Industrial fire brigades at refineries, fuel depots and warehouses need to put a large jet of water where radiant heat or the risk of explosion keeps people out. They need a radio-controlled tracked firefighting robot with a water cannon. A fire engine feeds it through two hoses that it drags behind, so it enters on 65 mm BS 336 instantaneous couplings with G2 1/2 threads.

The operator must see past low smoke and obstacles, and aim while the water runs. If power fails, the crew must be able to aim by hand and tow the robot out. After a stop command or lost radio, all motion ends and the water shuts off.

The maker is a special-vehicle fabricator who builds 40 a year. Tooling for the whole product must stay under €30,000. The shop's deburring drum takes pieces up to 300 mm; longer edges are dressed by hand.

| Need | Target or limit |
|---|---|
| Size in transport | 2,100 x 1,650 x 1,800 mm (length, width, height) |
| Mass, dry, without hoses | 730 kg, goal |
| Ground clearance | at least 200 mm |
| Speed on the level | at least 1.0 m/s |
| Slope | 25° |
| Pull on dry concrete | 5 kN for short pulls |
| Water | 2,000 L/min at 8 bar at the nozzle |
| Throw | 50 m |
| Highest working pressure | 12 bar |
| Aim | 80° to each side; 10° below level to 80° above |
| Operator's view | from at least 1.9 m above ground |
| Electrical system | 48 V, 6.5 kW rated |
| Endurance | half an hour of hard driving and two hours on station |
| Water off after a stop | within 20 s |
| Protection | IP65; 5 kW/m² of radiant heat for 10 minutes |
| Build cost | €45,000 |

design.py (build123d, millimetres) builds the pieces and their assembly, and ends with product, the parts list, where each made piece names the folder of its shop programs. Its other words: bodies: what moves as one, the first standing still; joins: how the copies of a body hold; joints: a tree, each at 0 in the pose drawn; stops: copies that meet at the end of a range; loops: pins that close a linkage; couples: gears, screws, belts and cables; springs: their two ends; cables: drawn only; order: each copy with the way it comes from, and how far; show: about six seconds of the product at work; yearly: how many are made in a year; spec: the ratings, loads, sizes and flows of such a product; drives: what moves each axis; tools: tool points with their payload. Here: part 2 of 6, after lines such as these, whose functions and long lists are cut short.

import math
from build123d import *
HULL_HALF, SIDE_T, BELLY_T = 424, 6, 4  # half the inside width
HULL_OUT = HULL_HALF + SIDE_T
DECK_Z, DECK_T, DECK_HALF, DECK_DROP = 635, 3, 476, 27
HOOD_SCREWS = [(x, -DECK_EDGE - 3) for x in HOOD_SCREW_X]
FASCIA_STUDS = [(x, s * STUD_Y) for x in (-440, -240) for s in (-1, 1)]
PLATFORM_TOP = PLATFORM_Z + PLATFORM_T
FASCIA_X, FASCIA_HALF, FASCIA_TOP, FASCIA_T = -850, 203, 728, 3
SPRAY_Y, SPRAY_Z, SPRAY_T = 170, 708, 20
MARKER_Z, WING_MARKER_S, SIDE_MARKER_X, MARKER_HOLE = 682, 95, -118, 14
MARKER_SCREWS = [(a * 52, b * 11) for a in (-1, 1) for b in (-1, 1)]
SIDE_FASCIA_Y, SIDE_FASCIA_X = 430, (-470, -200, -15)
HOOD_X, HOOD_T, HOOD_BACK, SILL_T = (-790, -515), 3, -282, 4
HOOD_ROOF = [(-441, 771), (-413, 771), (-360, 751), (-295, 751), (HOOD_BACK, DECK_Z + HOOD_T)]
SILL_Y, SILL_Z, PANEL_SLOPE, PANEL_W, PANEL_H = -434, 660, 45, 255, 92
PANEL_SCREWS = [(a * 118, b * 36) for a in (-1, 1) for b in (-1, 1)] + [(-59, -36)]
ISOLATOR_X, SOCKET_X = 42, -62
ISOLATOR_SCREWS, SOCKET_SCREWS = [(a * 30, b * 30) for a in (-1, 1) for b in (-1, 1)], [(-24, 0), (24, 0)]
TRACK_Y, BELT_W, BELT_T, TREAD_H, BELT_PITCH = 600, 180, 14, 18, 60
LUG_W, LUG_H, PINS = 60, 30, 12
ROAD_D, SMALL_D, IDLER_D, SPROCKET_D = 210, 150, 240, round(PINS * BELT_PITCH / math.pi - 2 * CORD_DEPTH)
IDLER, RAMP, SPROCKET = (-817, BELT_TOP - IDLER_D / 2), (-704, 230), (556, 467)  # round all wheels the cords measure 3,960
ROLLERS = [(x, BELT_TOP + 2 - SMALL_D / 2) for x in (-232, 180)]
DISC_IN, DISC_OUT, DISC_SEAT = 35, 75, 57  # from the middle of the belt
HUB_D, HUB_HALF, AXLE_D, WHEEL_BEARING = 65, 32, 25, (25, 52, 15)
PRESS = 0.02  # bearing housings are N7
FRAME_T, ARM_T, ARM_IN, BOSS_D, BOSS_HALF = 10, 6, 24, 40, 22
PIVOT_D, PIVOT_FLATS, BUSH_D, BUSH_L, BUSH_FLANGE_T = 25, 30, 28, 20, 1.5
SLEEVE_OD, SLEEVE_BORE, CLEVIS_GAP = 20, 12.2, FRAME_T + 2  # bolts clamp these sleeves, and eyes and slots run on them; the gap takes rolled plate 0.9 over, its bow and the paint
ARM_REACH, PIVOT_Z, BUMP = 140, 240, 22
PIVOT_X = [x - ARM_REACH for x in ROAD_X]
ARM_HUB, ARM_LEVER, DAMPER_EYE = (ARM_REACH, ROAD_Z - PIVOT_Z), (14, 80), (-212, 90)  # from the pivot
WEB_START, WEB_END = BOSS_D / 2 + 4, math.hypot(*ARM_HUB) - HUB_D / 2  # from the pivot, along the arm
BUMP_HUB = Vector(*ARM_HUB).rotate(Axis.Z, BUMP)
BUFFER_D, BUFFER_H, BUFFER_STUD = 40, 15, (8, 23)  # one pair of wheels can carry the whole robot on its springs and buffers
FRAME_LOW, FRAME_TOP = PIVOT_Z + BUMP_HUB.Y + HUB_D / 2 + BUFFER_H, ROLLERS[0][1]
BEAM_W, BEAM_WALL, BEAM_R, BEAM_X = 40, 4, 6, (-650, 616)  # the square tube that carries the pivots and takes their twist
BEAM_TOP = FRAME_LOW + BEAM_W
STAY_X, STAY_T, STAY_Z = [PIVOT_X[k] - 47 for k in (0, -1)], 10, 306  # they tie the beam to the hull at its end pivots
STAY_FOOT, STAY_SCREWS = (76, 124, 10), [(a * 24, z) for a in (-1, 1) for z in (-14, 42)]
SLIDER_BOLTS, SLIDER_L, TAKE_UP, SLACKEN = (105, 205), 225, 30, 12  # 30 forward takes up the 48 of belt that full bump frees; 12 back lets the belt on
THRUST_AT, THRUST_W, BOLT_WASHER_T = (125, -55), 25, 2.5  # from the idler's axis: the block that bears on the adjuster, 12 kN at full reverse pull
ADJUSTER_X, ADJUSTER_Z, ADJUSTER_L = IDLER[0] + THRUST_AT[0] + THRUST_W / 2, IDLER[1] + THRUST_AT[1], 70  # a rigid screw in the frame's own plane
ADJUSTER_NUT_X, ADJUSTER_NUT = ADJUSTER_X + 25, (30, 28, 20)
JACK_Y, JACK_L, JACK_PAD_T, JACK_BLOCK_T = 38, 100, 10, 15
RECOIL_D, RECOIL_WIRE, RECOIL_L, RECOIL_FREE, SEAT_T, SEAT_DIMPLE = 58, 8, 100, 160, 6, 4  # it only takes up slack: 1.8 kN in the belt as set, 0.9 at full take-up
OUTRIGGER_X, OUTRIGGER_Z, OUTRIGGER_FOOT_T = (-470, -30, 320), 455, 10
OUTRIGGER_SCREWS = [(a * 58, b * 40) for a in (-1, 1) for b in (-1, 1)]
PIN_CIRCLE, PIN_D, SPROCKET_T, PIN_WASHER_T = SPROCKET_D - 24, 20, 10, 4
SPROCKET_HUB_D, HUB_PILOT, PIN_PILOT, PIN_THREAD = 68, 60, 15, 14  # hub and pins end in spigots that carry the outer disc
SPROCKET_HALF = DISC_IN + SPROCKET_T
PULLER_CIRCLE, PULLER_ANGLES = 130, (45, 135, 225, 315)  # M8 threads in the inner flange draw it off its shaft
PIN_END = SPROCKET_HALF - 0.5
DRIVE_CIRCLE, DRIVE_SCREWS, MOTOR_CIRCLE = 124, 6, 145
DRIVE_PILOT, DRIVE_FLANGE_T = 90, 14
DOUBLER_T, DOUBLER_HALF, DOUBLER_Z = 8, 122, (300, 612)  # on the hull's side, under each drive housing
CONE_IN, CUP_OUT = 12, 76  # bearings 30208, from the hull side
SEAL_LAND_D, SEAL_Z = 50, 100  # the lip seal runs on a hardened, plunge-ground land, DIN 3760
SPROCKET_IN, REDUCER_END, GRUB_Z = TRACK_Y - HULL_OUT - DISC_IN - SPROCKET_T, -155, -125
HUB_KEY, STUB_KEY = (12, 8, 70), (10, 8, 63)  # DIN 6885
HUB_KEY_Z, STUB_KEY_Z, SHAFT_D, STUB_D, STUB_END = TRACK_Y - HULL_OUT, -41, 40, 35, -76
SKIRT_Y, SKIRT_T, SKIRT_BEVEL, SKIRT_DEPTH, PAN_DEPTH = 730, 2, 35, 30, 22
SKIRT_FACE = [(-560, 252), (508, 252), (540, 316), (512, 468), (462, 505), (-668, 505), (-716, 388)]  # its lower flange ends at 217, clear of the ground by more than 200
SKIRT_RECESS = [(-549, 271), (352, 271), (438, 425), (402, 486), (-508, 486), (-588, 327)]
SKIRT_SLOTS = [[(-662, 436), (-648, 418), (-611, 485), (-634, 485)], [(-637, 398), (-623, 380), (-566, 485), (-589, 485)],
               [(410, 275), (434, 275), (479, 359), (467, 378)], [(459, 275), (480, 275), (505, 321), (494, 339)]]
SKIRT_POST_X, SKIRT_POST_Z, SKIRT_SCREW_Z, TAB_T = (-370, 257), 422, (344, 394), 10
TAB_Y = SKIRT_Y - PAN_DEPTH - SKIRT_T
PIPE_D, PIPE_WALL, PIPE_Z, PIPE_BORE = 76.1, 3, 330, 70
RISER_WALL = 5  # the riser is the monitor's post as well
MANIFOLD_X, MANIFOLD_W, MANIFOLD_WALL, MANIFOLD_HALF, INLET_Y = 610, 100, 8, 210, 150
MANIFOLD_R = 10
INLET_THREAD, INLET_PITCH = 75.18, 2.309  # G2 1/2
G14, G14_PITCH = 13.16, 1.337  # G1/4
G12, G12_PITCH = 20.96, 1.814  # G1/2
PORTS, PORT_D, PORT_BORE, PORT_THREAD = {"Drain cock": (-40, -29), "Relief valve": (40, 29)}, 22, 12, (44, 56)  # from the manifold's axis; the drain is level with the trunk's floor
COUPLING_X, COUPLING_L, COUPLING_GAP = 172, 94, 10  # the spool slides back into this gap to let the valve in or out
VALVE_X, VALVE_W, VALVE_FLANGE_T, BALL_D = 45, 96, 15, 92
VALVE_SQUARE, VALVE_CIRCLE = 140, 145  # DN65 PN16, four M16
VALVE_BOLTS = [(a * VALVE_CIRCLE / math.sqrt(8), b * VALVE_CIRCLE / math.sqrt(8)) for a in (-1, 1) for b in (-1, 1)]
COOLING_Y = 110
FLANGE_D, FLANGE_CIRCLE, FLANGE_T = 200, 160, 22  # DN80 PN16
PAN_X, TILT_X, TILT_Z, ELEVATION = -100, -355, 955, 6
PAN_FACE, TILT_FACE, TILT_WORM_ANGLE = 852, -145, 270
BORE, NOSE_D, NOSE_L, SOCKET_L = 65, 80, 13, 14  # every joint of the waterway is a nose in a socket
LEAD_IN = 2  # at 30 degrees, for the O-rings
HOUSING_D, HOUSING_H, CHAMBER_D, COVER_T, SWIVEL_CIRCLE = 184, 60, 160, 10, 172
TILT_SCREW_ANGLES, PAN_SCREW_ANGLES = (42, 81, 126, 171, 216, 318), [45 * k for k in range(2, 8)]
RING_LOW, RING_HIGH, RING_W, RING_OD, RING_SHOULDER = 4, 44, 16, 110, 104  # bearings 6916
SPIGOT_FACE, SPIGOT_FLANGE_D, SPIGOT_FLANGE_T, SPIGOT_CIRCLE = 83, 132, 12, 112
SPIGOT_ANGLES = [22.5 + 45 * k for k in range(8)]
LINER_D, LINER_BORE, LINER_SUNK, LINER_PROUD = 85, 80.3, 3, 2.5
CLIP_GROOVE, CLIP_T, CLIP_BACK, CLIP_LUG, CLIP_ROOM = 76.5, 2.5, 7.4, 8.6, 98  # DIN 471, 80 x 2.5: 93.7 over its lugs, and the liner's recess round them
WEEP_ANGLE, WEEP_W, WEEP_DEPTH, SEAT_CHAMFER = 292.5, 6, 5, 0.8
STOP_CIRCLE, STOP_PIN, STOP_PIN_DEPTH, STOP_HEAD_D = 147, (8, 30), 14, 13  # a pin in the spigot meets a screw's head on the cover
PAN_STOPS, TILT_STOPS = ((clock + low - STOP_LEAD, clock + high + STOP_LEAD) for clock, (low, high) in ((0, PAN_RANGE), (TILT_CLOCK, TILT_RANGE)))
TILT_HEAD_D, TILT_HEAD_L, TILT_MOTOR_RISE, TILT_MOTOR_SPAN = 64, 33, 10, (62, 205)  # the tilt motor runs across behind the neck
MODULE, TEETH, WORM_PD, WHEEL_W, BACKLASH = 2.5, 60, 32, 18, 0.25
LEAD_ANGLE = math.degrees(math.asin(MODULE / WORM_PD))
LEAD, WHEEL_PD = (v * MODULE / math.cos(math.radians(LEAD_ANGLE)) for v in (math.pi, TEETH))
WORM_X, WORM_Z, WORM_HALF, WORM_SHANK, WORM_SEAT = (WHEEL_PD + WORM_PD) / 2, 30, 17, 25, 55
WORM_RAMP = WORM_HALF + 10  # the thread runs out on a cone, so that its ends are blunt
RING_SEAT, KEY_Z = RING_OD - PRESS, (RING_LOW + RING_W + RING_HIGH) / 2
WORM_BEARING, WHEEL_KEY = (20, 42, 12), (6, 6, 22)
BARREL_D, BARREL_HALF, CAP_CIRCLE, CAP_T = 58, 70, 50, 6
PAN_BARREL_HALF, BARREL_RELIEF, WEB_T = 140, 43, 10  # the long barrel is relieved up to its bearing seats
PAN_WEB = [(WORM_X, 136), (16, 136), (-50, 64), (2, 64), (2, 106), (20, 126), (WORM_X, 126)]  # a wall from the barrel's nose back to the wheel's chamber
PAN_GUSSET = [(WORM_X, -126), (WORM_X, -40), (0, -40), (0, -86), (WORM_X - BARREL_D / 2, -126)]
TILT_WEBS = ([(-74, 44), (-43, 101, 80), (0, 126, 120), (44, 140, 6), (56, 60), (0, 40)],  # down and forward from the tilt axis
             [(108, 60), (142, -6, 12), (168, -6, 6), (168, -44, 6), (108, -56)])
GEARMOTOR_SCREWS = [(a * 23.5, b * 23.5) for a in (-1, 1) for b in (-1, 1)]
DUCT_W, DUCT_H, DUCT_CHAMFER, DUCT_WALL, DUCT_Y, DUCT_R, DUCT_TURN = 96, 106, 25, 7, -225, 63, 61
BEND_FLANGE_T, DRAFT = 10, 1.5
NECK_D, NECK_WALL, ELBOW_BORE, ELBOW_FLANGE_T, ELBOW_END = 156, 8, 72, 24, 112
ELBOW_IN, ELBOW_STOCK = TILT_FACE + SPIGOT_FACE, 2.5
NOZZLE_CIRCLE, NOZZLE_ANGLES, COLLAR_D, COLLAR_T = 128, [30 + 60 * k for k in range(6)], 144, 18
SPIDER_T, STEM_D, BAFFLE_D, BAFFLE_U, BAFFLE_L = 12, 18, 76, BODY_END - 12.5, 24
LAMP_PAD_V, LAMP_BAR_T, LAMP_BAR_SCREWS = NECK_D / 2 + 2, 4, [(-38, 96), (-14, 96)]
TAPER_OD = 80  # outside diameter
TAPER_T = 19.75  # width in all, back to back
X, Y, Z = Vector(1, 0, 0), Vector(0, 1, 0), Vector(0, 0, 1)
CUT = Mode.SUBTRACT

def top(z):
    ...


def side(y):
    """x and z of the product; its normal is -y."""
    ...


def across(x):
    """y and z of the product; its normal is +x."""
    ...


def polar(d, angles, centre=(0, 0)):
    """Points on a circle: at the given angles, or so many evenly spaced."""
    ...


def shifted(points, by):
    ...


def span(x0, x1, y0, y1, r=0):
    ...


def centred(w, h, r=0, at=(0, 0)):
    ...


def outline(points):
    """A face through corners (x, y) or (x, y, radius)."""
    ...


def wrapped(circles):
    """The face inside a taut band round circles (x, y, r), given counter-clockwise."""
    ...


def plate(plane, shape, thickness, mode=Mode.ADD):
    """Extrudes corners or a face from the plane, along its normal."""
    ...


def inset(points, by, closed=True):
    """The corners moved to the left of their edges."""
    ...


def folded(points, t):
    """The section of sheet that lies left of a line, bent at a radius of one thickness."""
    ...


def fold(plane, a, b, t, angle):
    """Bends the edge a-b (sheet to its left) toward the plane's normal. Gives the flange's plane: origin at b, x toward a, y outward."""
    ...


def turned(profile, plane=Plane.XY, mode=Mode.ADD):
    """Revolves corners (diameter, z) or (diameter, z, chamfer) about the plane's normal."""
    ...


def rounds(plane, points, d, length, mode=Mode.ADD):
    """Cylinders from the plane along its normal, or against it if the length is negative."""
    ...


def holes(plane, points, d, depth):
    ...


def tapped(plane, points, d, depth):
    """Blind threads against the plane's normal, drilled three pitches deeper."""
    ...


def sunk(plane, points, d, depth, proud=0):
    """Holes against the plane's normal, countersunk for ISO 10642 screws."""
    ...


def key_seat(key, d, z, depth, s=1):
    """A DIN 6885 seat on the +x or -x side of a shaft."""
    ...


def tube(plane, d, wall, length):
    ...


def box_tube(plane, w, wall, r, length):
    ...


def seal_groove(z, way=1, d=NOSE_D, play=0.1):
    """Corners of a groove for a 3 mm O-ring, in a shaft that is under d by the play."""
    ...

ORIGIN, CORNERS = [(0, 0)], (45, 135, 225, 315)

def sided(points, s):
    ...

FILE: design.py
def make_spray_post():
    with BuildPart() as part:
        plate(top(0), [(-28, DECK_Z + 1), (28, DECK_Z + 1), (28, SPRAY_Z + 16, 22), (-28, SPRAY_Z + 16, 22)], SPRAY_T)
        holes(top(0), [(0, SPRAY_Z)], G14, SPRAY_T)
        tapped(Plane((0, 0, 0), X, -Z), [(y, -660) for y in (-14, 14)], 5, 11)
    return part.part


def make_left_fascia():
    (x0, step, x1), t, low = SIDE_FASCIA_X, FASCIA_T, PLATFORM_TOP + 2 * FASCIA_T
    with BuildPart() as part:
        face = side(t - SIDE_FASCIA_Y)
        plate(face, [(x0, low), (step - 4, low), (step - 4, low + 4), (step, low + 4), (step, DECK_Z + 2, 4), (x1, DECK_Z + 2, 4), (x1, FASCIA_TOP, 8), (x0, FASCIA_TOP)], t)
        plate(fold(face, (x0, low), (step - 4, low), t, 90), span(0, step - 4 - x0, 0, 32), t)
        holes(top(PLATFORM_TOP), FASCIA_STUDS, 9, t)
        holes(face, shifted(MARKER_SCREWS, (SIDE_MARKER_X, MARKER_Z)), 4.5, t)
        holes(face, [(SIDE_MARKER_X, MARKER_Z)], MARKER_HOLE, t)
    return part.part


def make_right_fascia():
    return mirror(make_left_fascia(), Plane.XZ)


def make_hood_wall():
    with BuildPart() as part:
        plate(across(0), [(SILL_Y - 2, DECK_Z), (HOOD_BACK, DECK_Z), *HOOD_ROOF[-2::-1], (-470, 716, 6), (SILL_Y - 2, SILL_Z - 6)], HOOD_T)
    return part.part


def make_hood_roof():
    with BuildPart() as part:
        plate(across(HOOD_X[0] + HOOD_T), folded([(HOOD_BACK + 32, DECK_Z + HOOD_T), *HOOD_ROOF[::-1]], HOOD_T), HOOD_X[1] - HOOD_X[0] - 2 * HOOD_T)
    return part.part


PANEL = Pos(sum(HOOD_X) / 2, SILL_Y, SILL_Z) * Rot(PANEL_SLOPE, 0, 0) * Pos(0, PANEL_H / 2 + 6, 0)


def make_hood_sill():
    rise = HOOD_ROOF[2][1] - HOOD_T - SILL_Z  # up to the roof, where it is welded tight
    crest = (SILL_Y + rise / math.tan(math.radians(PANEL_SLOPE)), SILL_Z + rise)
    with BuildPart() as part:
        plate(across(HOOD_X[0] + HOOD_T), folded([crest, (SILL_Y, SILL_Z), (SILL_Y, DECK_Z + SILL_T), (SILL_Y - 33, DECK_Z + SILL_T)], SILL_T), HOOD_X[1] - HOOD_X[0] - 2 * HOOD_T)
        holes(top(DECK_Z), HOOD_SCREWS, 6.6, SILL_T)
        face = Plane(PANEL)
        holes(face, PANEL_SCREWS + shifted(ISOLATOR_SCREWS, (ISOLATOR_X, 0)) + shifted(SOCKET_SCREWS, (SOCKET_X, 0)), 4, -SILL_T)
        holes(face, [(ISOLATOR_X, 0)], 54, -SILL_T)
        holes(face, [(SOCKET_X, 0)], 30, -SILL_T)
    return part.part


def make_switch_panel():
    with BuildPart() as part:
        plate(top(0), centred(PANEL_W, PANEL_H, 4), 2)
        holes(top(0), PANEL_SCREWS + shifted(ISOLATOR_SCREWS, (ISOLATOR_X, 0)) + shifted(SOCKET_SCREWS, (SOCKET_X, 0)), 4.5, 2)
        holes(top(0), [(ISOLATOR_X, 0)], 53, 2)
        holes(top(0), [(SOCKET_X, 0)], 29, 2)
    return part.part


# ================================================================ Skirts
def dished(face, corners, angle, slant):
    """A flat with every edge folded by the angle, and the flanges mitred to meet."""
    plate(face, corners, SKIRT_T)
    p = [Vector(*c) for c in corners]
    ways = [(b - a).normalized() for a, b in zip(p, p[1:] + p[:1])]
    flare = [slant * math.cos(math.radians(angle)) * math.tan(math.radians(ways[k - 1].get_angle(ways[k])) / 2) for k in range(len(p))]
    for k, way in enumerate(ways):
        j = (k + 1) % len(p)
        a, b = p[k] + way * 0.5, p[j] - way * 0.5
        length = (b - a).length
        plate(fold(face, a, b, SKIRT_T, angle), [(0, 0), (length, 0), (length + flare[k], slant), (-flare[j], slant)], SKIRT_T)


def make_left_skirt():
    with BuildPart() as part:
        face = side(SKIRT_T - SKIRT_Y)
        dished(face, SKIRT_FACE, -math.degrees(math.atan2(SKIRT_DEPTH, SKIRT_BEVEL)), math.hypot(SKIRT_DEPTH, SKIRT_BEVEL) - 3)
        for window in (SKIRT_RECESS, *SKIRT_SLOTS):
            plate(face, [(*p, 1) for p in window], SKIRT_T, CUT)
    return part.part


def make_left_skirt_pan():
    rise = PAN_DEPTH - SKIRT_T
    setback = SKIRT_T * math.tan(math.pi / 8)
    with BuildPart() as part:
        face = side(-TAB_Y)
        dished(face, inset(SKIRT_RECESS, rise + setback), 45, rise * math.sqrt(2) - setback)
        holes(face, [(x, z) for x in SKIRT_POST_X for z in SKIRT_SCREW_Z], 11, SKIRT_T)
    return part.part


def make_right_skirt():
    return mirror(make_left_skirt(), Plane.XZ)


def make_right_skirt_pan():
    return mirror(make_left_skirt_pan(), Plane.XZ)


def make_skirt_post():
    with BuildPart() as part:
        tube(top(0), 40, 4, TAB_Y - TAB_T - TRACK_Y - FRAME_T / 2)
    return part.part


def make_skirt_tab():
    with BuildPart() as part:
        plate(side(TAB_T / 2), wrapped([(0, SKIRT_POST_Z, 26), (0, SKIRT_SCREW_Z[0], 18)]), TAB_T)
        holes(side(TAB_T / 2), [(0, z) for z in SKIRT_SCREW_Z], 10, TAB_T)
        holes(side(TAB_T / 2), [(0, SKIRT_POST_Z)], 8, TAB_T)  # vents the post
    return part.part


# ================================================================ Running gear
def make_track_frame():  # it stands on the beam, between the dampers
    nose, eye = IDLER[0] + HUB_D / 2 + SLACKEN + 6, PIVOT_Z + DAMPER_EYE[1]
    windows = [p for x in PIVOT_X for p in ((x - 194, BEAM_TOP), (x - 194, eye + 37, 6), (x + 20, eye + 29, 10), (x + 70, eye, 10), (x + 70, BEAM_TOP))]
    fork = [(RAMP[0] - 13, RAMP[1] - 48, 40), (-620, FRAME_LOW - 18, 3), (-620, FRAME_LOW), (BEAM_X[0], FRAME_LOW), (BEAM_X[0], BEAM_TOP), (*windows[0], 6)]
    with BuildPart() as part:
        face = side(FRAME_T / 2)
        plate(face, [(nose, FRAME_TOP, 6), (nose, 400, 20), (-795, 345, 20), (-795, 300, 20), *fork, *windows[1:],
                     (600, BEAM_TOP), (600, 300, 6), (535, 345, 20), (475, 380, 60), (430, 440, 60), (415, FRAME_TOP, 6)], FRAME_T)
        holes(face, [RAMP, *ROLLERS], HUB_D + 0.3, FRAME_T)
        holes(face, [(x + DAMPER_EYE[0], eye) for x in PIVOT_X], SLEEVE_OD, FRAME_T)
        for x0, x1 in ((-325, -100), (40, 210)):
            plate(face, span(x0, x1, 394, 446, 26), FRAME_T, CUT)
        for x in SLIDER_BOLTS:
            plate(face, centred(SLEEVE_OD + TAKE_UP + SLACKEN, SLEEVE_OD + 0.3, SLEEVE_OD / 2 + 0.15, (IDLER[0] + x + (SLACKEN - TAKE_UP) / 2, IDLER[1])), FRAME_T, CUT)
        half, behind = ADJUSTER_NUT[1] / 2 + 0.1, ADJUSTER_NUT_X + ADJUSTER_NUT[2]
        plate(face, span(ADJUSTER_X - THRUST_W - TAKE_UP - 3, behind + ADJUSTER_L + 24, ADJUSTER_Z - half, ADJUSTER_Z + half, 4), FRAME_T, CUT)
        plate(face, span(behind, behind + 50, ADJUSTER_Z - 23, ADJUSTER_Z + 23, 6), FRAME_T, CUT)  # room for the spanners
    return part.part


def make_frame_beam():
    with BuildPart() as part:
        box_tube(Plane((BEAM_X[0], 0, 0), Y, X), BEAM_W, BEAM_WALL, BEAM_R, BEAM_X[1] - BEAM_X[0])
        holes(side(BEAM_W / 2), [(x, PIVOT_Z - FRAME_LOW - BEAM_W / 2) for x in PIVOT_X], BOSS_D + 0.3, BEAM_W)  # saddles for the bosses
        holes(top(-BEAM_W / 2), [(x + BUMP_HUB.X, 0) for x in PIVOT_X], BUFFER_STUD[0], BEAM_WALL)
    return part.part


def make_frame_stay():  # from its foot outward; it hooks under the beam
    reach = TRACK_Y - BEAM_W / 2 - HULL_OUT - STAY_FOOT[2]
    low, high, chin = STAY_Z - 54, STAY_Z + 54, FRAME_LOW - 18
    with BuildPart() as part:
        face = across(-STAY_T / 2)
        plate(face, [(0, low), (60, low, 30), (105, chin, 30), (reach + BEAM_W - BEAM_R, chin, 6), (reach + BEAM_W - BEAM_R, FRAME_LOW), (reach, FRAME_LOW),
                     (reach, BEAM_TOP - 3), (reach - 12, BEAM_TOP - 3, 10), (0, high)], STAY_T)
        holes(face, [(40, STAY_Z - 14)], 40, STAY_T)
    return part.part


def make_stay_foot():
    with BuildPart() as part:
        face = side(STAY_FOOT[2] / 2)
        plate(face, centred(*STAY_FOOT[:2], 10), STAY_FOOT[2])
        holes(face, STAY_SCREWS, 10, STAY_FOOT[2])
    return part.part


def make_outrigger():
    with BuildPart() as part:
        box_tube(top(0), 80, 4, 8, TRACK_Y - FRAME_T / 2 - HULL_OUT - OUTRIGGER_FOOT_T)
    return part.part


def make_outrigger_foot():
    with BuildPart() as part:
        plate(top(0), centred(152, 116, 12), OUTRIGGER_FOOT_T)
        holes(top(0), OUTRIGGER_SCREWS, 10, OUTRIGGER_FOOT_T)
        plate(top(0), centred(64, 64, 8), OUTRIGGER_FOOT_T, CUT)
    return part.part


def wheel_hub(stock=0):
    seat, width, h = WHEEL_BEARING[1] - PRESS - 2 * stock, WHEEL_BEARING[2], HUB_HALF
    with BuildPart() as part:
        turned([(seat, -h, 0.5 + stock), (HUB_D, -h, 1), (HUB_D, h, 1), (seat, h, 0.5 + stock), (seat, h - width), (46, h - width), (46, width - h), (seat, width - h)])
    return part.part


def make_wheel_hub():  # its seats are bored after welding
    return wheel_hub()


def make_axle():
    collar, end, seat = HUB_HALF - WHEEL_BEARING[2], DISC_SEAT - 1, AXLE_D + 0.01  # k5
    with BuildPart() as part:
        turned([(0, -end), (seat, -end, 1), (seat, -collar), (31, -collar), (31, collar), (seat, collar), (seat, end, 1), (0, end)])
        for s in (-1, 1):
            tapped(Plane((0, 0, s * end), X, Z * s), ORIGIN, 12, 24)
    return part.part


def wheel_disc(d):
    dish = DISC_OUT - 7
    with BuildPart() as part:
        turned([(AXLE_D + 0.06, HUB_HALF, 0.5), (32, HUB_HALF), (32, DISC_IN), (d, DISC_IN, 3), (d, DISC_OUT, 3), (d - 28, DISC_OUT), (d - 38, dish),
                (72, dish), (64, DISC_SEAT), (AXLE_D + 0.06, DISC_SEAT, 0.5)])
    return part.part


def make_road_wheel():
    return wheel_disc(ROAD_D)


def make_roller():
    return wheel_disc(SMALL_D)


def make_idler():
    return wheel_disc(IDLER_D)


def make_arm_plate():
    with BuildPart() as part:
        face = side(ARM_T / 2)
        plate(face, wrapped([(0, 0, 28), (*ARM_HUB, 42)]), ARM_T)
        plate(face, wrapped([(0, 0, 27), (45, -20, 20), (*ARM_LEVER, 16)]), ARM_T)
        holes(face, [ARM_HUB], HUB_D + 0.3, ARM_T)
        holes(face, ORIGIN, PIVOT_D, ARM_T)
        holes(face, [ARM_LEVER], 12.3, ARM_T)
    return part.part


def make_arm_web():  # makes an H of the arm's two plates, against the belt's side load
    cope = 5
    half = [(WEB_START, ARM_IN), (WEB_END - cope, ARM_IN), (WEB_END, ARM_IN - cope)]
    with BuildPart() as part:
        plate(top(-ARM_T / 2), sided(half, -1) + half[::-1], ARM_T)
    return part.part


def pivot_boss(stock=0):
    bore = BUSH_D - 2 * stock
    with BuildPart() as part:
        turned([(bore, -BOSS_HALF, 0.8 + stock), (BOSS_D, -BOSS_HALF, 0.5), (BOSS_D, BOSS_HALF, 0.5), (bore, BOSS_HALF, 0.8 + stock)])
    return part.part


def make_pivot_boss():  # bored after welding
    return pivot_boss()


def pivot_pin(stock=0):
    grip, d = ARM_IN + ARM_T, PIVOT_D - 0.05 + 2 * stock
    with BuildPart() as part:
        turned([(0, -grip - 22), (12, -grip - 22, 1.2), (12, -grip - 3), (9.4, -grip - 3), (9.4, -grip + 0.5), (d, -grip + 0.5, 1 + stock), (d, grip), (35, grip), (35, grip + 8, 1), (0, grip + 8)])
        for s in (-1, 1):  # spanner flats
            plate(top(grip), centred(10, 36, 0, (s * (PIVOT_FLATS / 2 + 5), 0)), 8, CUT)
    return part.part


def make_pivot_pin():
    return pivot_pin()


def bolt_sleeve(length):
    with BuildPart() as part:
        turned([(SLEEVE_BORE, -length / 2, 0.3), (SLEEVE_OD - 0.1, -length / 2, 0.3), (SLEEVE_OD - 0.1, length / 2, 0.3), (SLEEVE_BORE, length / 2, 0.3)])
    return part.part


def make_guide_sleeve():  # in a damper's clevis, or between the idler's sliders
    return bolt_sleeve(CLEVIS_GAP)


def make_eye_sleeve():  # between an arm's plates
    return bolt_sleeve(2 * ARM_IN)


def make_idler_slider():
    with BuildPart() as part:
        face = side(FRAME_T / 2)
        plate(face, wrapped([(0, 0, 45), (80, 0, 27)]), FRAME_T)
        plate(face, span(0, SLIDER_L, -28, 28, 4), FRAME_T)
        plate(face, wrapped([(60, 0, 20), (*THRUST_AT, 20), (THRUST_AT[0], 0, 20)]), FRAME_T)
        holes(face, ORIGIN, HUB_D + 0.3, FRAME_T)
        holes(face, [(x, 0) for x in SLIDER_BOLTS] + [THRUST_AT], 12.3, FRAME_T)
    return part.part


def make_thrust_block():  # clamped between the sliders, and as long as their guide sleeves
    with BuildPart() as part:
        plate(top(-CLEVIS_GAP / 2), centred(THRUST_W, THRUST_W), CLEVIS_GAP)
        holes(top(-CLEVIS_GAP / 2), ORIGIN, SLEEVE_BORE, CLEVIS_GAP)
    return part.part


def make_adjuster_nut():  # welded across the frame's window
    with BuildPart() as part:
        plate(top(0), centred(*ADJUSTER_NUT[:2], 2), ADJUSTER_NUT[2])
        holes(top(0), ORIGIN, 12, ADJUSTER_NUT[2])
    return part.part


def make_jack_block():
    with BuildPart() as part:
        plate(top(0), [(FRAME_T / 2, -36), (JACK_Y + 16, -18, 8), (JACK_Y + 16, 18, 8), (FRAME_T / 2, 36)], JACK_BLOCK_T)
        holes(top(0), [(JACK_Y, 0)], 12, JACK_BLOCK_T)
    return part.part


def make_jack_pad():  # the recoil spring bears on it
    half = RECOIL_D / 2 + 4
    with BuildPart() as part:
        plate(top(0), span(CLEVIS_GAP / 2 + 1, JACK_Y + half, -half - 4, half + 4, 4), JACK_PAD_T)
    return part.part


def make_spring_seat():  # one is welded to the pad, and the jacking screw sits in the other's dimple
    pilot = RECOIL_D - 2 * RECOIL_WIRE - 1
    with BuildPart() as part:
        turned([(0, SEAT_DIMPLE - SEAT_T), (12.5, SEAT_DIMPLE - SEAT_T), (12.5, -SEAT_T), (RECOIL_D, -SEAT_T, 0.5), (RECOIL_D, 0, 0.5), (pilot, 0), (pilot, 10, 1), (0, 10)])
    return part.part


def make_drive_housing():
    cup, seat, flange = CONE_IN + TAPER_T, TAPER_OD - PRESS, DOUBLER_T + DRIVE_FLANGE_T
    with BuildPart() as part:
        turned([(seat, -SIDE_T, 1), (DRIVE_PILOT, -SIDE_T, 0.5), (DRIVE_PILOT, DOUBLER_T), (150, DOUBLER_T, 1), (150, flange, 1), (100, flange),
                (100, 110, 1), (seat, 110, 1), (seat, CUP_OUT), (70, CUP_OUT), (70, cup), (seat, cup)])
        holes(top(DOUBLER_T), polar(DRIVE_CIRCLE, DRIVE_SCREWS), 11, DRIVE_FLANGE_T)
    return part.part


SHAFT_COLLAR, SHAFT_END = CUP_OUT + TAPER_T, SPROCKET_IN + 2 * SPROCKET_HALF - 1
SHAFT_SEATS = [(STUB_D - 0.05, STUB_END, -2), (SHAFT_D + 0.02, CONE_IN + 2, SHAFT_COLLAR),  # diameter, from, to: for reducer, bearings, seal and sprocket
               (SEAL_LAND_D, SHAFT_COLLAR, SPROCKET_IN), (SHAFT_D - 0.06, SPROCKET_IN, SHAFT_END)]


def drive_shaft(stock=0):
    stub, seat, land, hub = (d + 2 * stock for d, _, _ in SHAFT_SEATS)
    collar, end, edge = SHAFT_COLLAR, SHAFT_END, 1 + stock
    with BuildPart() as part:
        turned([(0, STUB_END), (stub, STUB_END, edge), (stub, -2), (SHAFT_D, -2, 1.2), (SHAFT_D, CONE_IN - 1), (37.6, CONE_IN - 1), (37.6, CONE_IN + 2), (seat, CONE_IN + 2),
                (seat, collar), (land, collar, edge), (land, SPROCKET_IN, edge), (hub, SPROCKET_IN), (hub, end, edge), (0, end)])
        tapped(top(end), ORIGIN, 16, 34)
        key_seat(HUB_KEY, SHAFT_D, HUB_KEY_Z, 5)
        key_seat(STUB_KEY, STUB_D, STUB_KEY_Z, 5)
    return part.part


def make_drive_shaft():
    return drive_shaft()


def sprocket_casting(stock=0):
    """Inner flange, hub and pins, with stock on the hub's ends, in its bore and on the spigots."""
    end, bore = SPROCKET_HALF + stock, SHAFT_D - 2 * stock
    with BuildPart() as part:
        rounds(top(-SPROCKET_HALF), ORIGIN, SPROCKET_D, SPROCKET_T)
        rounds(top(-end), ORIGIN, SPROCKET_HUB_D, 2 * end)
        rounds(top(-DISC_IN), polar(PIN_CIRCLE, PINS), PIN_D, DISC_IN + end)
        roots = part.edges().filter_by(GeomType.CIRCLE).filter_by_position(Axis.Z, -DISC_IN - 1, 1 - DISC_IN).sort_by(SortBy.RADIUS)
        fillet(roots[:-1], 1.5)
        holes(top(-end), ORIGIN, bore, 2 * end)
    return part.part


def make_sprocket():  # a lantern wheel in one piece, behind its bolted disc
    with BuildPart() as part:
        add(sprocket_casting())
        split(bisect_by=top(DISC_IN), keep=Keep.BOTTOM)
        turned([(SHAFT_D, DISC_IN), (HUB_PILOT, DISC_IN), (HUB_PILOT, SPROCKET_HALF, 0.5), (SHAFT_D, SPROCKET_HALF)])
        turned([(0, -SPROCKET_HALF), (SHAFT_D + 1, -SPROCKET_HALF), (SHAFT_D, 0.5 - SPROCKET_HALF), (0, 0.5 - SPROCKET_HALF)], mode=CUT)
        for p in polar(PIN_CIRCLE, PINS):
            turned([(0, DISC_IN), (PIN_PILOT - 0.3, DISC_IN), (PIN_PILOT - 0.3, PIN_END, 0.5), (0, PIN_END)], Plane((*p, 0)))
        tapped(top(PIN_END), polar(PIN_CIRCLE, PINS), 8, PIN_THREAD)
        holes(top(-SPROCKET_HALF), polar(PULLER_CIRCLE, PULLER_ANGLES), 8, SPROCKET_T)
        plate(top(-SPROCKET_HALF), span(0, SHAFT_D / 2 + 3.3, -HUB_KEY[0] / 2, HUB_KEY[0] / 2), 2 * SPROCKET_HALF, CUT)
    return part.part

RETAINER_T = 8


def make_sprocket_retainer():
    with BuildPart() as part:
        tube(top(0), 56, 19.5, RETAINER_T)
    return part.part


def make_sprocket_disc():
    with BuildPart() as part:
        rounds(top(0), ORIGIN, SPROCKET_D, SPROCKET_T)
        holes(top(0), ORIGIN, HUB_PILOT + 0.3, SPROCKET_T)
        holes(top(0), polar(PIN_CIRCLE, PINS), PIN_PILOT, SPROCKET_T)
    return part.part


# ================================================================ Waterway
def make_manifold():
    with BuildPart() as part:
        box_tube(side(MANIFOLD_HALF), MANIFOLD_W, MANIFOLD_WALL, MANIFOLD_R, 2 * MANIFOLD_HALF)
        holes(across(0), PORTS.values(), PORT_BORE, MANIFOLD_W)
        holes(across(0), [(s * INLET_Y, 0) for s in (-1, 1)], 63, MANIFOLD_W)
        holes(across(0), ORIGIN, PIPE_BORE, -MANIFOLD_W)
        holes(across(0), [(COOLING_Y, 0)], G14, -MANIFOLD_W)
    return part.part


def make_manifold_cap():
    with BuildPart() as part:
        plate(top(0), centred(MANIFOLD_W - 6, MANIFOLD_W - 6, 5), MANIFOLD_WALL)
    return part.part


def make_inlet_stub():
    with BuildPart() as part:
        turned([(63, 0, 0.5), (80, 0, 0.5), (80, 55, 0.5), (71.6, 55), (71.6, 60), (INLET_THREAD, 60), (INLET_THREAD, 80, 1.6), (63, 80, 0.5)])
    return part.part


def make_port_stub():  # G1/2
    start, end = PORT_THREAD
    with BuildPart() as part:
        turned([(PORT_BORE, 0), (PORT_D, 0, 0.5), (PORT_D, start - 4, 0.5), (18, start - 4), (18, start), (G12, start), (G12, end, 1.3), (PORT_BORE, end)])
    return part.part


TRUNK_L = MANIFOLD_X - MANIFOLD_W / 2 - COUPLING_X - COUPLING_GAP / 2
SPOOL_L = COUPLING_X - COUPLING_GAP / 2 - (VALVE_X + VALVE_W / 2 + VALVE_FLANGE_T)
SPUR_L = VALVE_X - VALVE_W / 2 - VALVE_FLANGE_T - PAN_X
RISER_L = PLATFORM_TOP - FLANGE_T - PIPE_Z


def make_trunk_pipe():
    with BuildPart() as part:
        tube(top(0), PIPE_D, PIPE_WALL, TRUNK_L)
    return part.part


def make_spool_pipe():
    with BuildPart() as part:
        tube(top(0), PIPE_D, PIPE_WALL, SPOOL_L)
    return part.part


def mitred_pipe(length):
    with BuildPart() as part:
        tube(top(length), PIPE_D, RISER_WALL, -length - PIPE_D)
        split(bisect_by=Plane((0, 0, 0), Y, (-1, 0, 1)))
    return part.part


def make_spur_pipe():
    return mitred_pipe(SPUR_L)


def make_riser_pipe():
    return mitred_pipe(RISER_L)


def make_valve_flange():
    with BuildPart() as part:
        plate(top(0), centred(VALVE_SQUARE, VALVE_SQUARE, 18), VALVE_FLANGE_T)
        holes(top(0), ORIGIN, PIPE_BORE, VALVE_FLANGE_T)
        holes(top(0), VALVE_BOLTS, 18, VALVE_FLANGE_T)
    return part.part


def riser_flange(stock=0):
    socket = NOSE_D - 2 * stock
    with BuildPart() as part:
        turned([(PIPE_BORE, -FLANGE_T), (FLANGE_D, -FLANGE_T, 1), (FLANGE_D, 0, 1), (socket, 0, 1 + stock), (socket, -SOCKET_L), (PIPE_BORE, -SOCKET_L)])
        holes(top(0), polar(FLANGE_CIRCLE, SPIGOT_ANGLES), 16, -FLANGE_T)
    return part.part


def make_riser_flange():  # DN80 PN16, tapped M16; its socket is bored after welding
    return riser_flange()


# ================================================================ Monitor
PEDESTAL_H = PAN_FACE - SPIGOT_FACE - PLATFORM_TOP


def make_pedestal():  # its foot is DN80 PN16
    h, end = PEDESTAL_H, -NOSE_L
    with BuildPart() as part:
        turned([(BORE, end, 0.5), (NOSE_D - 0.1, end, 1), *seal_groove(end + 6), (NOSE_D - 0.1, 0), (FLANGE_D, 0, 1), (FLANGE_D, 20, 1), (96, 20), (96, h - 12),
                (SPIGOT_FLANGE_D, h - 12), (SPIGOT_FLANGE_D, h, 1), (NOSE_D, h, 1), (NOSE_D, h - SOCKET_L), (BORE, h - SOCKET_L)])
        holes(top(0), polar(FLANGE_CIRCLE, SPIGOT_ANGLES), 18, 20)
        holes(top(0), polar(SPIGOT_CIRCLE, SPIGOT_ANGLES), 11, 20)  # the screws above and their driver pass here
        holes(top(h), polar(SPIGOT_CIRCLE, SPIGOT_ANGLES), 6.6, -12)
    return part.part


def barrel_end(s, half):
    return Plane((WORM_X, s * half, WORM_Z), X, Y * s)


def parted(corners, height):
    """A block or web of a swivel housing, drafted both ways from the parting through the worm's axis."""
    lean = height / 2 * math.tan(math.radians(DRAFT)) * outline(corners).normal_at().Z
    narrow = [(*p, *q[2:]) for p, q in zip(inset(corners, lean), corners)]
    loft([top(WORM_Z + s * height / 2) * outline(narrow if s else corners) for s in (-1, 0, 1)], ruled=True)


def housing_casting(half, stock):
    """The wheel's round chamber and the worm's square barrel."""
    lean, low, high = math.tan(math.radians(DRAFT)), -stock, HOUSING_H + stock
    turned([(0, low), (HOUSING_D - 2 * lean * (WORM_Z - low), low), (HOUSING_D, WORM_Z), (HOUSING_D - 2 * lean * (high - WORM_Z), high), (0, high)])
    parted(centred(BARREL_D + 2, 2 * (half + stock + 1), 0, (WORM_X, 0)), BARREL_D)


def pan_casting(stock=0):
    with BuildPart() as part:
        housing_casting(PAN_BARREL_HALF, stock)
        parted(PAN_WEB, BARREL_D - 4)
        parted(PAN_GUSSET, WEB_T)
    return part.part


def tilt_casting(stock=0):
    with BuildPart() as part:
        housing_casting(BARREL_HALF, stock)
        for web in TILT_WEBS:
            parted(web, WEB_T)
    return part.part


CAP_SCREWS, TILT_MOTOR_SCREWS = polar(CAP_CIRCLE, CORNERS), polar(CAP_CIRCLE, [a + TILT_MOTOR_RISE for a in CORNERS])


def swivel_housing(casting, half, motor_screws, angles):
    with BuildPart() as part:
        add(casting)
        turned([(0, 0), (RING_SHOULDER, 0), (RING_SHOULDER, RING_LOW), (RING_SEAT, RING_LOW), (RING_SEAT, RING_LOW + RING_W, SEAT_CHAMFER), (CHAMBER_D, RING_LOW + RING_W), (CHAMBER_D, HOUSING_H), (0, HOUSING_H)], mode=CUT)
        holes(barrel_end(1, half), ORIGIN, 38, -2 * half)
        for s, screws in ((1, CAP_SCREWS), (-1, motor_screws)):
            end = barrel_end(s, half)
            plate(end, centred(80 if s < 0 else BARREL_D + 4, 80), 10, CUT)
            holes(end, ORIGIN, WORM_BEARING[1], WORM_SEAT - half)
            if half > BARREL_HALF:
                holes(end, ORIGIN, BARREL_RELIEF, BARREL_HALF - half)
            tapped(end, screws, 4, 7.5)
        holes(top(0), polar(SWIVEL_CIRCLE, angles), 6.6, HOUSING_H)
        plate(top(0).rotated((0, 0, WEEP_ANGLE)), span(0, HOUSING_D / 2 + 2, -WEEP_W / 2, WEEP_W / 2), WEEP_DEPTH, CUT)  # a leak runs out here, ahead of the bearing
    return part.part


def make_pan_housing():
    return swivel_housing(pan_casting(), PAN_BARREL_HALF, GEARMOTOR_SCREWS, PAN_SCREW_ANGLES)


def make_tilt_housing():
    return swivel_housing(tilt_casting(), BARREL_HALF, TILT_MOTOR_SCREWS, TILT_SCREW_ANGLES)


def swivel_cover(stops, angles):
    h, seat = HOUSING_H, RING_HIGH + RING_W
    with BuildPart() as part:
        turned([(RING_SEAT, RING_HIGH, 0.5), (RING_OD + 12, RING_HIGH, 1), (RING_OD + 12, h - 3), (CHAMBER_D - 0.1, h - 3, 0.5), (CHAMBER_D - 0.1, h), (HOUSING_D, h), (HOUSING_D, h + COVER_T, 1),
                (86.6, h + COVER_T), (86.6, seat + 2), (RING_SHOULDER, seat + 2), (RING_SHOULDER, seat), (RING_SEAT, seat)])
        holes(top(h), polar(SWIVEL_CIRCLE, angles), 6, COVER_T)
        holes(top(RING_HIGH), polar(STOP_CIRCLE, stops), 8, h)
    return part.part


def make_swivel_cover():
    return swivel_cover(PAN_STOPS, PAN_SCREW_ANGLES)


def make_tilt_cover():
    return swivel_cover(TILT_STOPS, TILT_SCREW_ANGLES)


def make_seal_liner():  # the turning seal runs in it, and its collar centres the housing on the bend
    collar, sleeve = RING_SHOULDER - 0.05, LINER_D - 0.1
    with BuildPart() as part:
        turned([(LINER_BORE, -SOCKET_L), (sleeve, -SOCKET_L, 0.8), (sleeve, -LINER_SUNK), (collar, -LINER_SUNK, 0.5), (collar, LINER_PROUD, 0.5), (CLIP_ROOM, LINER_PROUD), (CLIP_ROOM, 0.5),
                (LINER_BORE + 2, 0.5), (LINER_BORE, -2.5)])
    return part.part


STOP_SEAT = Plane((SPIGOT_FLANGE_D / 2, 0, SPIGOT_FACE - SPIGOT_FLANGE_T / 2), Y, X)


def swivel_spigot():
    d, seat, neck, end = NOSE_D - 0.1, RING_HIGH + RING_W, SPIGOT_FACE - SPIGOT_FLANGE_T, SPIGOT_FACE + NOSE_L
    with BuildPart() as part:
        turned([(BORE, -NOSE_L, 1), (d, -NOSE_L, 1), *seal_groove(-7), (d, RING_LOW - CLIP_T - 0.15), (CLIP_GROOVE, RING_LOW - CLIP_T - 0.15), (CLIP_GROOVE, RING_LOW), (NOSE_D + 0.02, RING_LOW), (NOSE_D + 0.02, seat),
                (86, seat), (86, neck), (SPIGOT_FLANGE_D, neck, 1), (SPIGOT_FLANGE_D, SPIGOT_FACE, 1), (d, SPIGOT_FACE), *seal_groove(end - 6), (d, end, 1), (BORE, end, 1)])
        for s in (-1, 1):
            key_seat(WHEEL_KEY, NOSE_D, KEY_Z, 3.5, s)
        turned([(0, 0), (STOP_PIN[0] - PRESS, 0), (STOP_PIN[0] - PRESS, -STOP_PIN_DEPTH - 1), (0, -STOP_PIN_DEPTH - 3.4)], STOP_SEAT, CUT)
    return part.part


def make_pan_spigot():
    with BuildPart() as part:
        add(swivel_spigot())
        holes(top(SPIGOT_FACE), polar(SPIGOT_CIRCLE, SPIGOT_ANGLES), 6, -SPIGOT_FLANGE_T)
    return part.part


SPIGOT_BACK = Plane((0, 0, SPIGOT_FACE - SPIGOT_FLANGE_T), X, -Z)


def make_tilt_spigot():
    with BuildPart() as part:
        add(swivel_spigot())
        sunk(SPIGOT_BACK, polar(SPIGOT_CIRCLE, SPIGOT_ANGLES), 6, SPIGOT_FLANGE_T)
    return part.part


def tooth_ring():
    """The worm wheel's involute section, with a tooth on +x."""
    pitch, pressure = WHEEL_PD / 2, math.atan(math.tan(math.radians(20)) / math.cos(math.radians(LEAD_ANGLE)))
    involute = lambda a: math.tan(a) - a
    half = lambda r: math.degrees((LEAD / 2 - BACKLASH) / WHEEL_PD + involute(pressure) - involute(math.acos(pitch * math.cos(pressure) / r)))
    radii, edges = (pitch - 1.25 * MODULE, pitch, pitch + MODULE), []
    for k in range(TEETH):
        rising, falling, following = ([polar(2 * r, [360 * j / TEETH + s * half(r)])[0] for r in radii] for j, s in ((k, -1), (k, 1), (k + 1, -1)))
        edges += [Edge.make_three_point_arc(*rising), Edge.make_line(rising[2], falling[2]), Edge.make_three_point_arc(*falling[::-1]), Edge.make_line(falling[0], following[0])]
    return Face(Wire(edges))


def wheel_blank(rim):
    low, high = RING_LOW + RING_W, RING_HIGH
    return [(NOSE_D + 0.1, low, 0.3), (87, low), (87, WORM_Z - WHEEL_W / 2), (rim, WORM_Z - WHEEL_W / 2), (rim, WORM_Z + WHEEL_W / 2),
            (104, WORM_Z + WHEEL_W / 2), (104, high - 1), (87, high - 1), (87, high), (NOSE_D + 0.1, high, 0.3)]


def make_worm_wheel():  # a stock wheel, throated to wrap the worm; its teeth are drawn straight
    twist, ring = math.degrees(WHEEL_W * math.tan(math.radians(LEAD_ANGLE)) / WHEEL_PD), tooth_ring()
    with BuildPart() as part:
        loft([Pos(0, 0, WORM_Z + s * WHEEL_W / 2) * Rot(0, 0, s * twist) * ring for s in (-1, 1)], ruled=True)
        holes(top(0), ORIGIN, 100, HOUSING_H)
        turned(wheel_blank(120))
        plate(top(0), centred(NOSE_D + 5.6, WHEEL_KEY[0]), HOUSING_H, CUT)  # two keyways
    return part.part


WORM_ROOT, WORM_TIP = WORM_PD - 2.5 * MODULE, WORM_PD + 2 * MODULE
WORM_GAP = LEAD / 2 - 2.5 * MODULE * math.tan(math.radians(20))
WORM_END, WORM_JOURNAL = WORM_SEAT + WORM_BEARING[2], WORM_BEARING[0] + 0.01
WORM_BLANK = [(0, -WORM_END), (WORM_JOURNAL, -WORM_END, 1), (WORM_JOURNAL, -WORM_SEAT), (WORM_SHANK, -WORM_SEAT), (WORM_SHANK, -WORM_RAMP), (WORM_TIP, -WORM_HALF),
              (WORM_TIP, WORM_HALF), (WORM_SHANK, WORM_RAMP), (WORM_SHANK, WORM_SEAT), (WORM_JOURNAL, WORM_SEAT), (WORM_JOURNAL, WORM_END, 1), (0, WORM_END)]


def make_worm():  # single start, right hand, a gap on +x at its middle
    root, out = WORM_ROOT / 2, WORM_TIP / 2 + 0.5
    wide = WORM_GAP / 2 + (out - root) * math.tan(math.radians(20))
    groove = Solid.sweep(Plane.XZ * outline([(root, -WORM_GAP / 2), (out, -wide), (out, wide), (root, WORM_GAP / 2)]), Wire([Edge.make_helix(LEAD, LEAD, root)]), is_frenet=True)
    with BuildPart() as part:
        turned(WORM_BLANK, Plane.XY.rotated((0, 0, 100)))
        for k in range(-4, 4):
            add(Pos(0, 0, k * LEAD) * groove, mode=CUT)
        plate(top(WORM_END), centred(6, 24), -8, CUT)  # takes the motor's tang
    return part.part


def worm_cap(half):
    with BuildPart() as part:
        turned([(0, CAP_T), (0, -1), (37, -1), (37, WORM_END - half), (WORM_BEARING[1] - 0.1, WORM_END - half, 0.3), (WORM_BEARING[1] - 0.1, 0), (BARREL_D, 0), (BARREL_D, CAP_T, 0.5)])
        holes(top(0), CAP_SCREWS, 4.5, CAP_T)
    return part.part


def make_worm_cap():
    return worm_cap(BARREL_HALF)


def make_pan_worm_cap():  # its long spigot reaches the bearing, and the worm is greased through its plug
    with BuildPart() as part:
        add(worm_cap(PAN_BARREL_HALF))
        holes(top(-1), ORIGIN, G12, CAP_T + 1)
    return part.part


def duct_section(wall=0):
    """Half of the return bend's eight-sided section, drafted from its parting."""
    w, h, c = DUCT_W / 2 - wall, DUCT_H / 2 - wall, DUCT_CHAMFER - 0.6 * wall
    flank = w - (h - c) * math.tan(math.radians(DRAFT))
    return [(w - c, -h), (flank, c - h), (w, 0), (flank, h - c), (w - c, h)]


DUCT_WAY = Vector(*polar(2, [DUCT_TURN])[0])
DUCT_CORNER = PAN_X + DUCT_Y / math.tan(math.radians(DUCT_TURN))
DUCT_LAST = Vector(DUCT_CORNER, DUCT_Y, TILT_Z) + DUCT_WAY * (DUCT_R * math.tan(math.radians(DUCT_TURN / 2)))
TILT_FLANGE, PAN_FLANGE = Plane((TILT_X, TILT_FACE, TILT_Z), X, Y), Plane((PAN_X, 0, PAN_FACE), -Y, -Z)
TILT_SWIVEL = Plane(TILT_FLANGE.location * Rot(0, 0, -TILT_WORM_ANGLE))
GAUGE = Plane(DUCT_LAST + DUCT_WAY * 45 + DUCT_WAY.cross(Z) * (DUCT_W / 2 + 6), Z, DUCT_WAY.cross(Z))


def duct(wall, start):
    """The return bend's body, or with a wall its waterway: out from the tilt flange, rearward, and in to the pan axis."""
    half = duct_section(wall)
    section = outline(half + [(-x, z) for x, z in half[::-1]])
    cut_at = lambda point, way: Plane(point, Z.cross(way), way) * section
    bend, run = DUCT_Y + DUCT_R, DUCT_CORNER - DUCT_R * math.tan(math.radians(DUCT_TURN / 2))
    hub = Vector(PAN_X, 0, TILT_Z)
    with BuildPart() as part:
        extrude(cut_at((TILT_X, start, TILT_Z), -Y), start - bend, dir=-Y)
        revolve(cut_at((TILT_X, bend, TILT_Z), -Y), Axis((TILT_X + DUCT_R, bend, 0), Z), 90)
        extrude(cut_at((TILT_X + DUCT_R, DUCT_Y, TILT_Z), X), run - TILT_X - DUCT_R, dir=X)
        revolve(cut_at((run, DUCT_Y, TILT_Z), X), Axis((run, bend, 0), Z), DUCT_TURN)
        extrude(cut_at(DUCT_LAST, DUCT_WAY), (hub - DUCT_LAST).length, dir=DUCT_WAY)
        revolve(Plane(hub, DUCT_WAY.cross(Z), -DUCT_WAY) * outline([(0, half[0][1]), *half, (0, half[-1][1])]), Axis(hub, Z), 180)
    return part.part


def cast_flange(face, d, t, stock=0):
    """A round flange behind the plane; the parting runs along the plane's x, and both faces of the casting lean from it."""
    r, lean = d / 2, d / 2 * math.tan(math.radians(DRAFT))
    front = [(r, stock), (0, stock + lean), (-r, stock)] if stock else [(r, 0), (-r, 0)]
    with BuildPart() as part:
        plate(Plane(face.origin - face.x_dir * r, face.y_dir, face.x_dir), [(-r, -t), (0, -t - lean), (r, -t), *front], d)
        rounds(face.offset(10), ORIGIN, d - 0.2, -40, Mode.INTERSECT)
    return part.part


def bend_casting(stock=0):
    with BuildPart() as part:
        add(duct(0, TILT_FACE - 5))
        add(cast_flange(TILT_FLANGE, HOUSING_D, BEND_FLANGE_T, stock))
        turned([(0, stock), (HOUSING_D, stock), (HOUSING_D, -BEND_FLANGE_T), (100, -BEND_FLANGE_T), (92, -BEND_FLANGE_T - 8), (92, PAN_FACE - TILT_Z + 20), (0, PAN_FACE - TILT_Z + 20)], PAN_FLANGE)
        pad = Plane(((TILT_X + DUCT_CORNER) / 2 + 14, DUCT_Y - DUCT_W / 2 + 6, TILT_Z), X, -Y)
        extrude(pad * outline(centred(88, 38, 6)), 9, taper=12)  # name pad
        turned([(0, -10), (34, -10), (28, 0), (0, 0)], GAUGE)
    return part.part


def bend_core():
    with BuildPart() as part:
        add(duct(DUCT_WALL, TILT_FACE - SOCKET_L - 2))
        rounds(TILT_FLANGE, ORIGIN, NOSE_D - 6, -SOCKET_L - 2)
        rounds(PAN_FLANGE, ORIGIN, NOSE_D - 6, PAN_FACE - TILT_Z + 20)
    return part.part


def make_return_bend():
    with BuildPart() as part:
        add(bend_casting())
        add(bend_core(), mode=CUT)
        for face, angles, proud in ((TILT_SWIVEL, TILT_SCREW_ANGLES, 3), (PAN_FLANGE, PAN_SCREW_ANGLES, 0)):
            holes(face, ORIGIN, LINER_D, -SOCKET_L)
            holes(face, ORIGIN, RING_SHOULDER, -LINER_SUNK)
            sunk(Plane(face.location * Pos(0, 0, -BEND_FLANGE_T) * Rot(180, 0, 0)), polar(SWIVEL_CIRCLE, [-a for a in angles]), 6, BEND_FLANGE_T, proud)
        holes(GAUGE, ORIGIN, G14, -20)
    return part.part


# The outlet and all on it are drawn about the tilt axis: z along the jet, x to the robot's right, y down.
ELBOW_INLET, ELBOW_OUTLET = Plane((ELBOW_IN, 0, 0), Z, -X), Plane((0, 0, ELBOW_END), X, Z)


def neck(d, end):
    """A ball about the tilt axis that runs on as a barrel along the jet."""
    revolve(Plane.YZ * outline([(0, -d / 2), (d / 2, -d / 2, d / 2), (d / 2, end), (0, end)]), Axis.Z)


def between_flanges(inlet, outlet, draft):
    """Keeps what lies behind both flange faces, which lean from the parting by the draft."""
    lean = NECK_D * math.tan(math.radians(draft))
    loft([side(s * NECK_D) * outline(span(inlet + lean * abs(s), NECK_D, -NECK_D, outlet - lean * abs(s))) for s in (-1, 0, 1)], ruled=True, mode=Mode.INTERSECT)


def elbow_core():  # the water slows in this room before it turns into the nozzle
    with BuildPart() as part:
        neck(NECK_D - 2 * NECK_WALL, ELBOW_END)
        between_flanges(ELBOW_IN + ELBOW_FLANGE_T, ELBOW_END - ELBOW_FLANGE_T - 6, DRAFT)
        for face in (ELBOW_INLET, ELBOW_OUTLET):
            rounds(face, ORIGIN, ELBOW_BORE, -40)
    return part.part


def elbow_casting():
    over = ELBOW_STOCK + NECK_D / 2 * math.tan(math.radians(DRAFT))
    (x0, u), (x1, _) = LAMP_BAR_SCREWS
    with BuildPart() as part:
        neck(NECK_D, ELBOW_END + 10)
        rounds(ELBOW_INLET.offset(10), ORIGIN, SPIGOT_FLANGE_D + 2, -50)
        between_flanges(ELBOW_IN - over, ELBOW_END + over, DRAFT)
        loft([level(v) * outline(span(x0 - w, x1 + w, u - w - 8, u + w, 5)) for v, w in ((LAMP_PAD_V - 30, 12), (LAMP_PAD_V + ELBOW_STOCK, 10))], ruled=True)  # pad for the lamps
    return part.part


ELBOW_PORTS = ((ELBOW_OUTLET, NOSE_L + SPIDER_T, polar(NOZZLE_CIRCLE, NOZZLE_ANGLES)), (ELBOW_INLET, SOCKET_L, polar(SPIGOT_CIRCLE, SPIGOT_ANGLES)))
ELBOW_THREAD, LAMP_PAD_THREAD = 15, 10


def make_outlet_elbow():
    with BuildPart() as part:
        add(elbow_casting())
        add(elbow_core(), mode=CUT)
        plate(level(LAMP_PAD_V), centred(300, 300), 10, CUT)
        tapped(level(LAMP_PAD_V), LAMP_BAR_SCREWS, 6, LAMP_PAD_THREAD)
        for face, depth, screws in ELBOW_PORTS:
            plate(face, centred(300, 300), 10, CUT)
            turned([(0, 0), (NOSE_D + 2 * LEAD_IN * math.tan(math.radians(30)), 0), (NOSE_D, -LEAD_IN), (NOSE_D, -depth), (0, -depth)], face, CUT)
            tapped(face, screws, 6, ELBOW_THREAD)
    return part.part


def flank(y):
    """A plane beside the jet: x along the jet, y up, its normal toward the robot's right."""
    return Plane((y, 0, 0), Z, X)


def level(v):
    """A plane above the jet: x to the robot's right, y along the jet, its normal up."""
    return Plane((0, -v, 0), X, -Y)
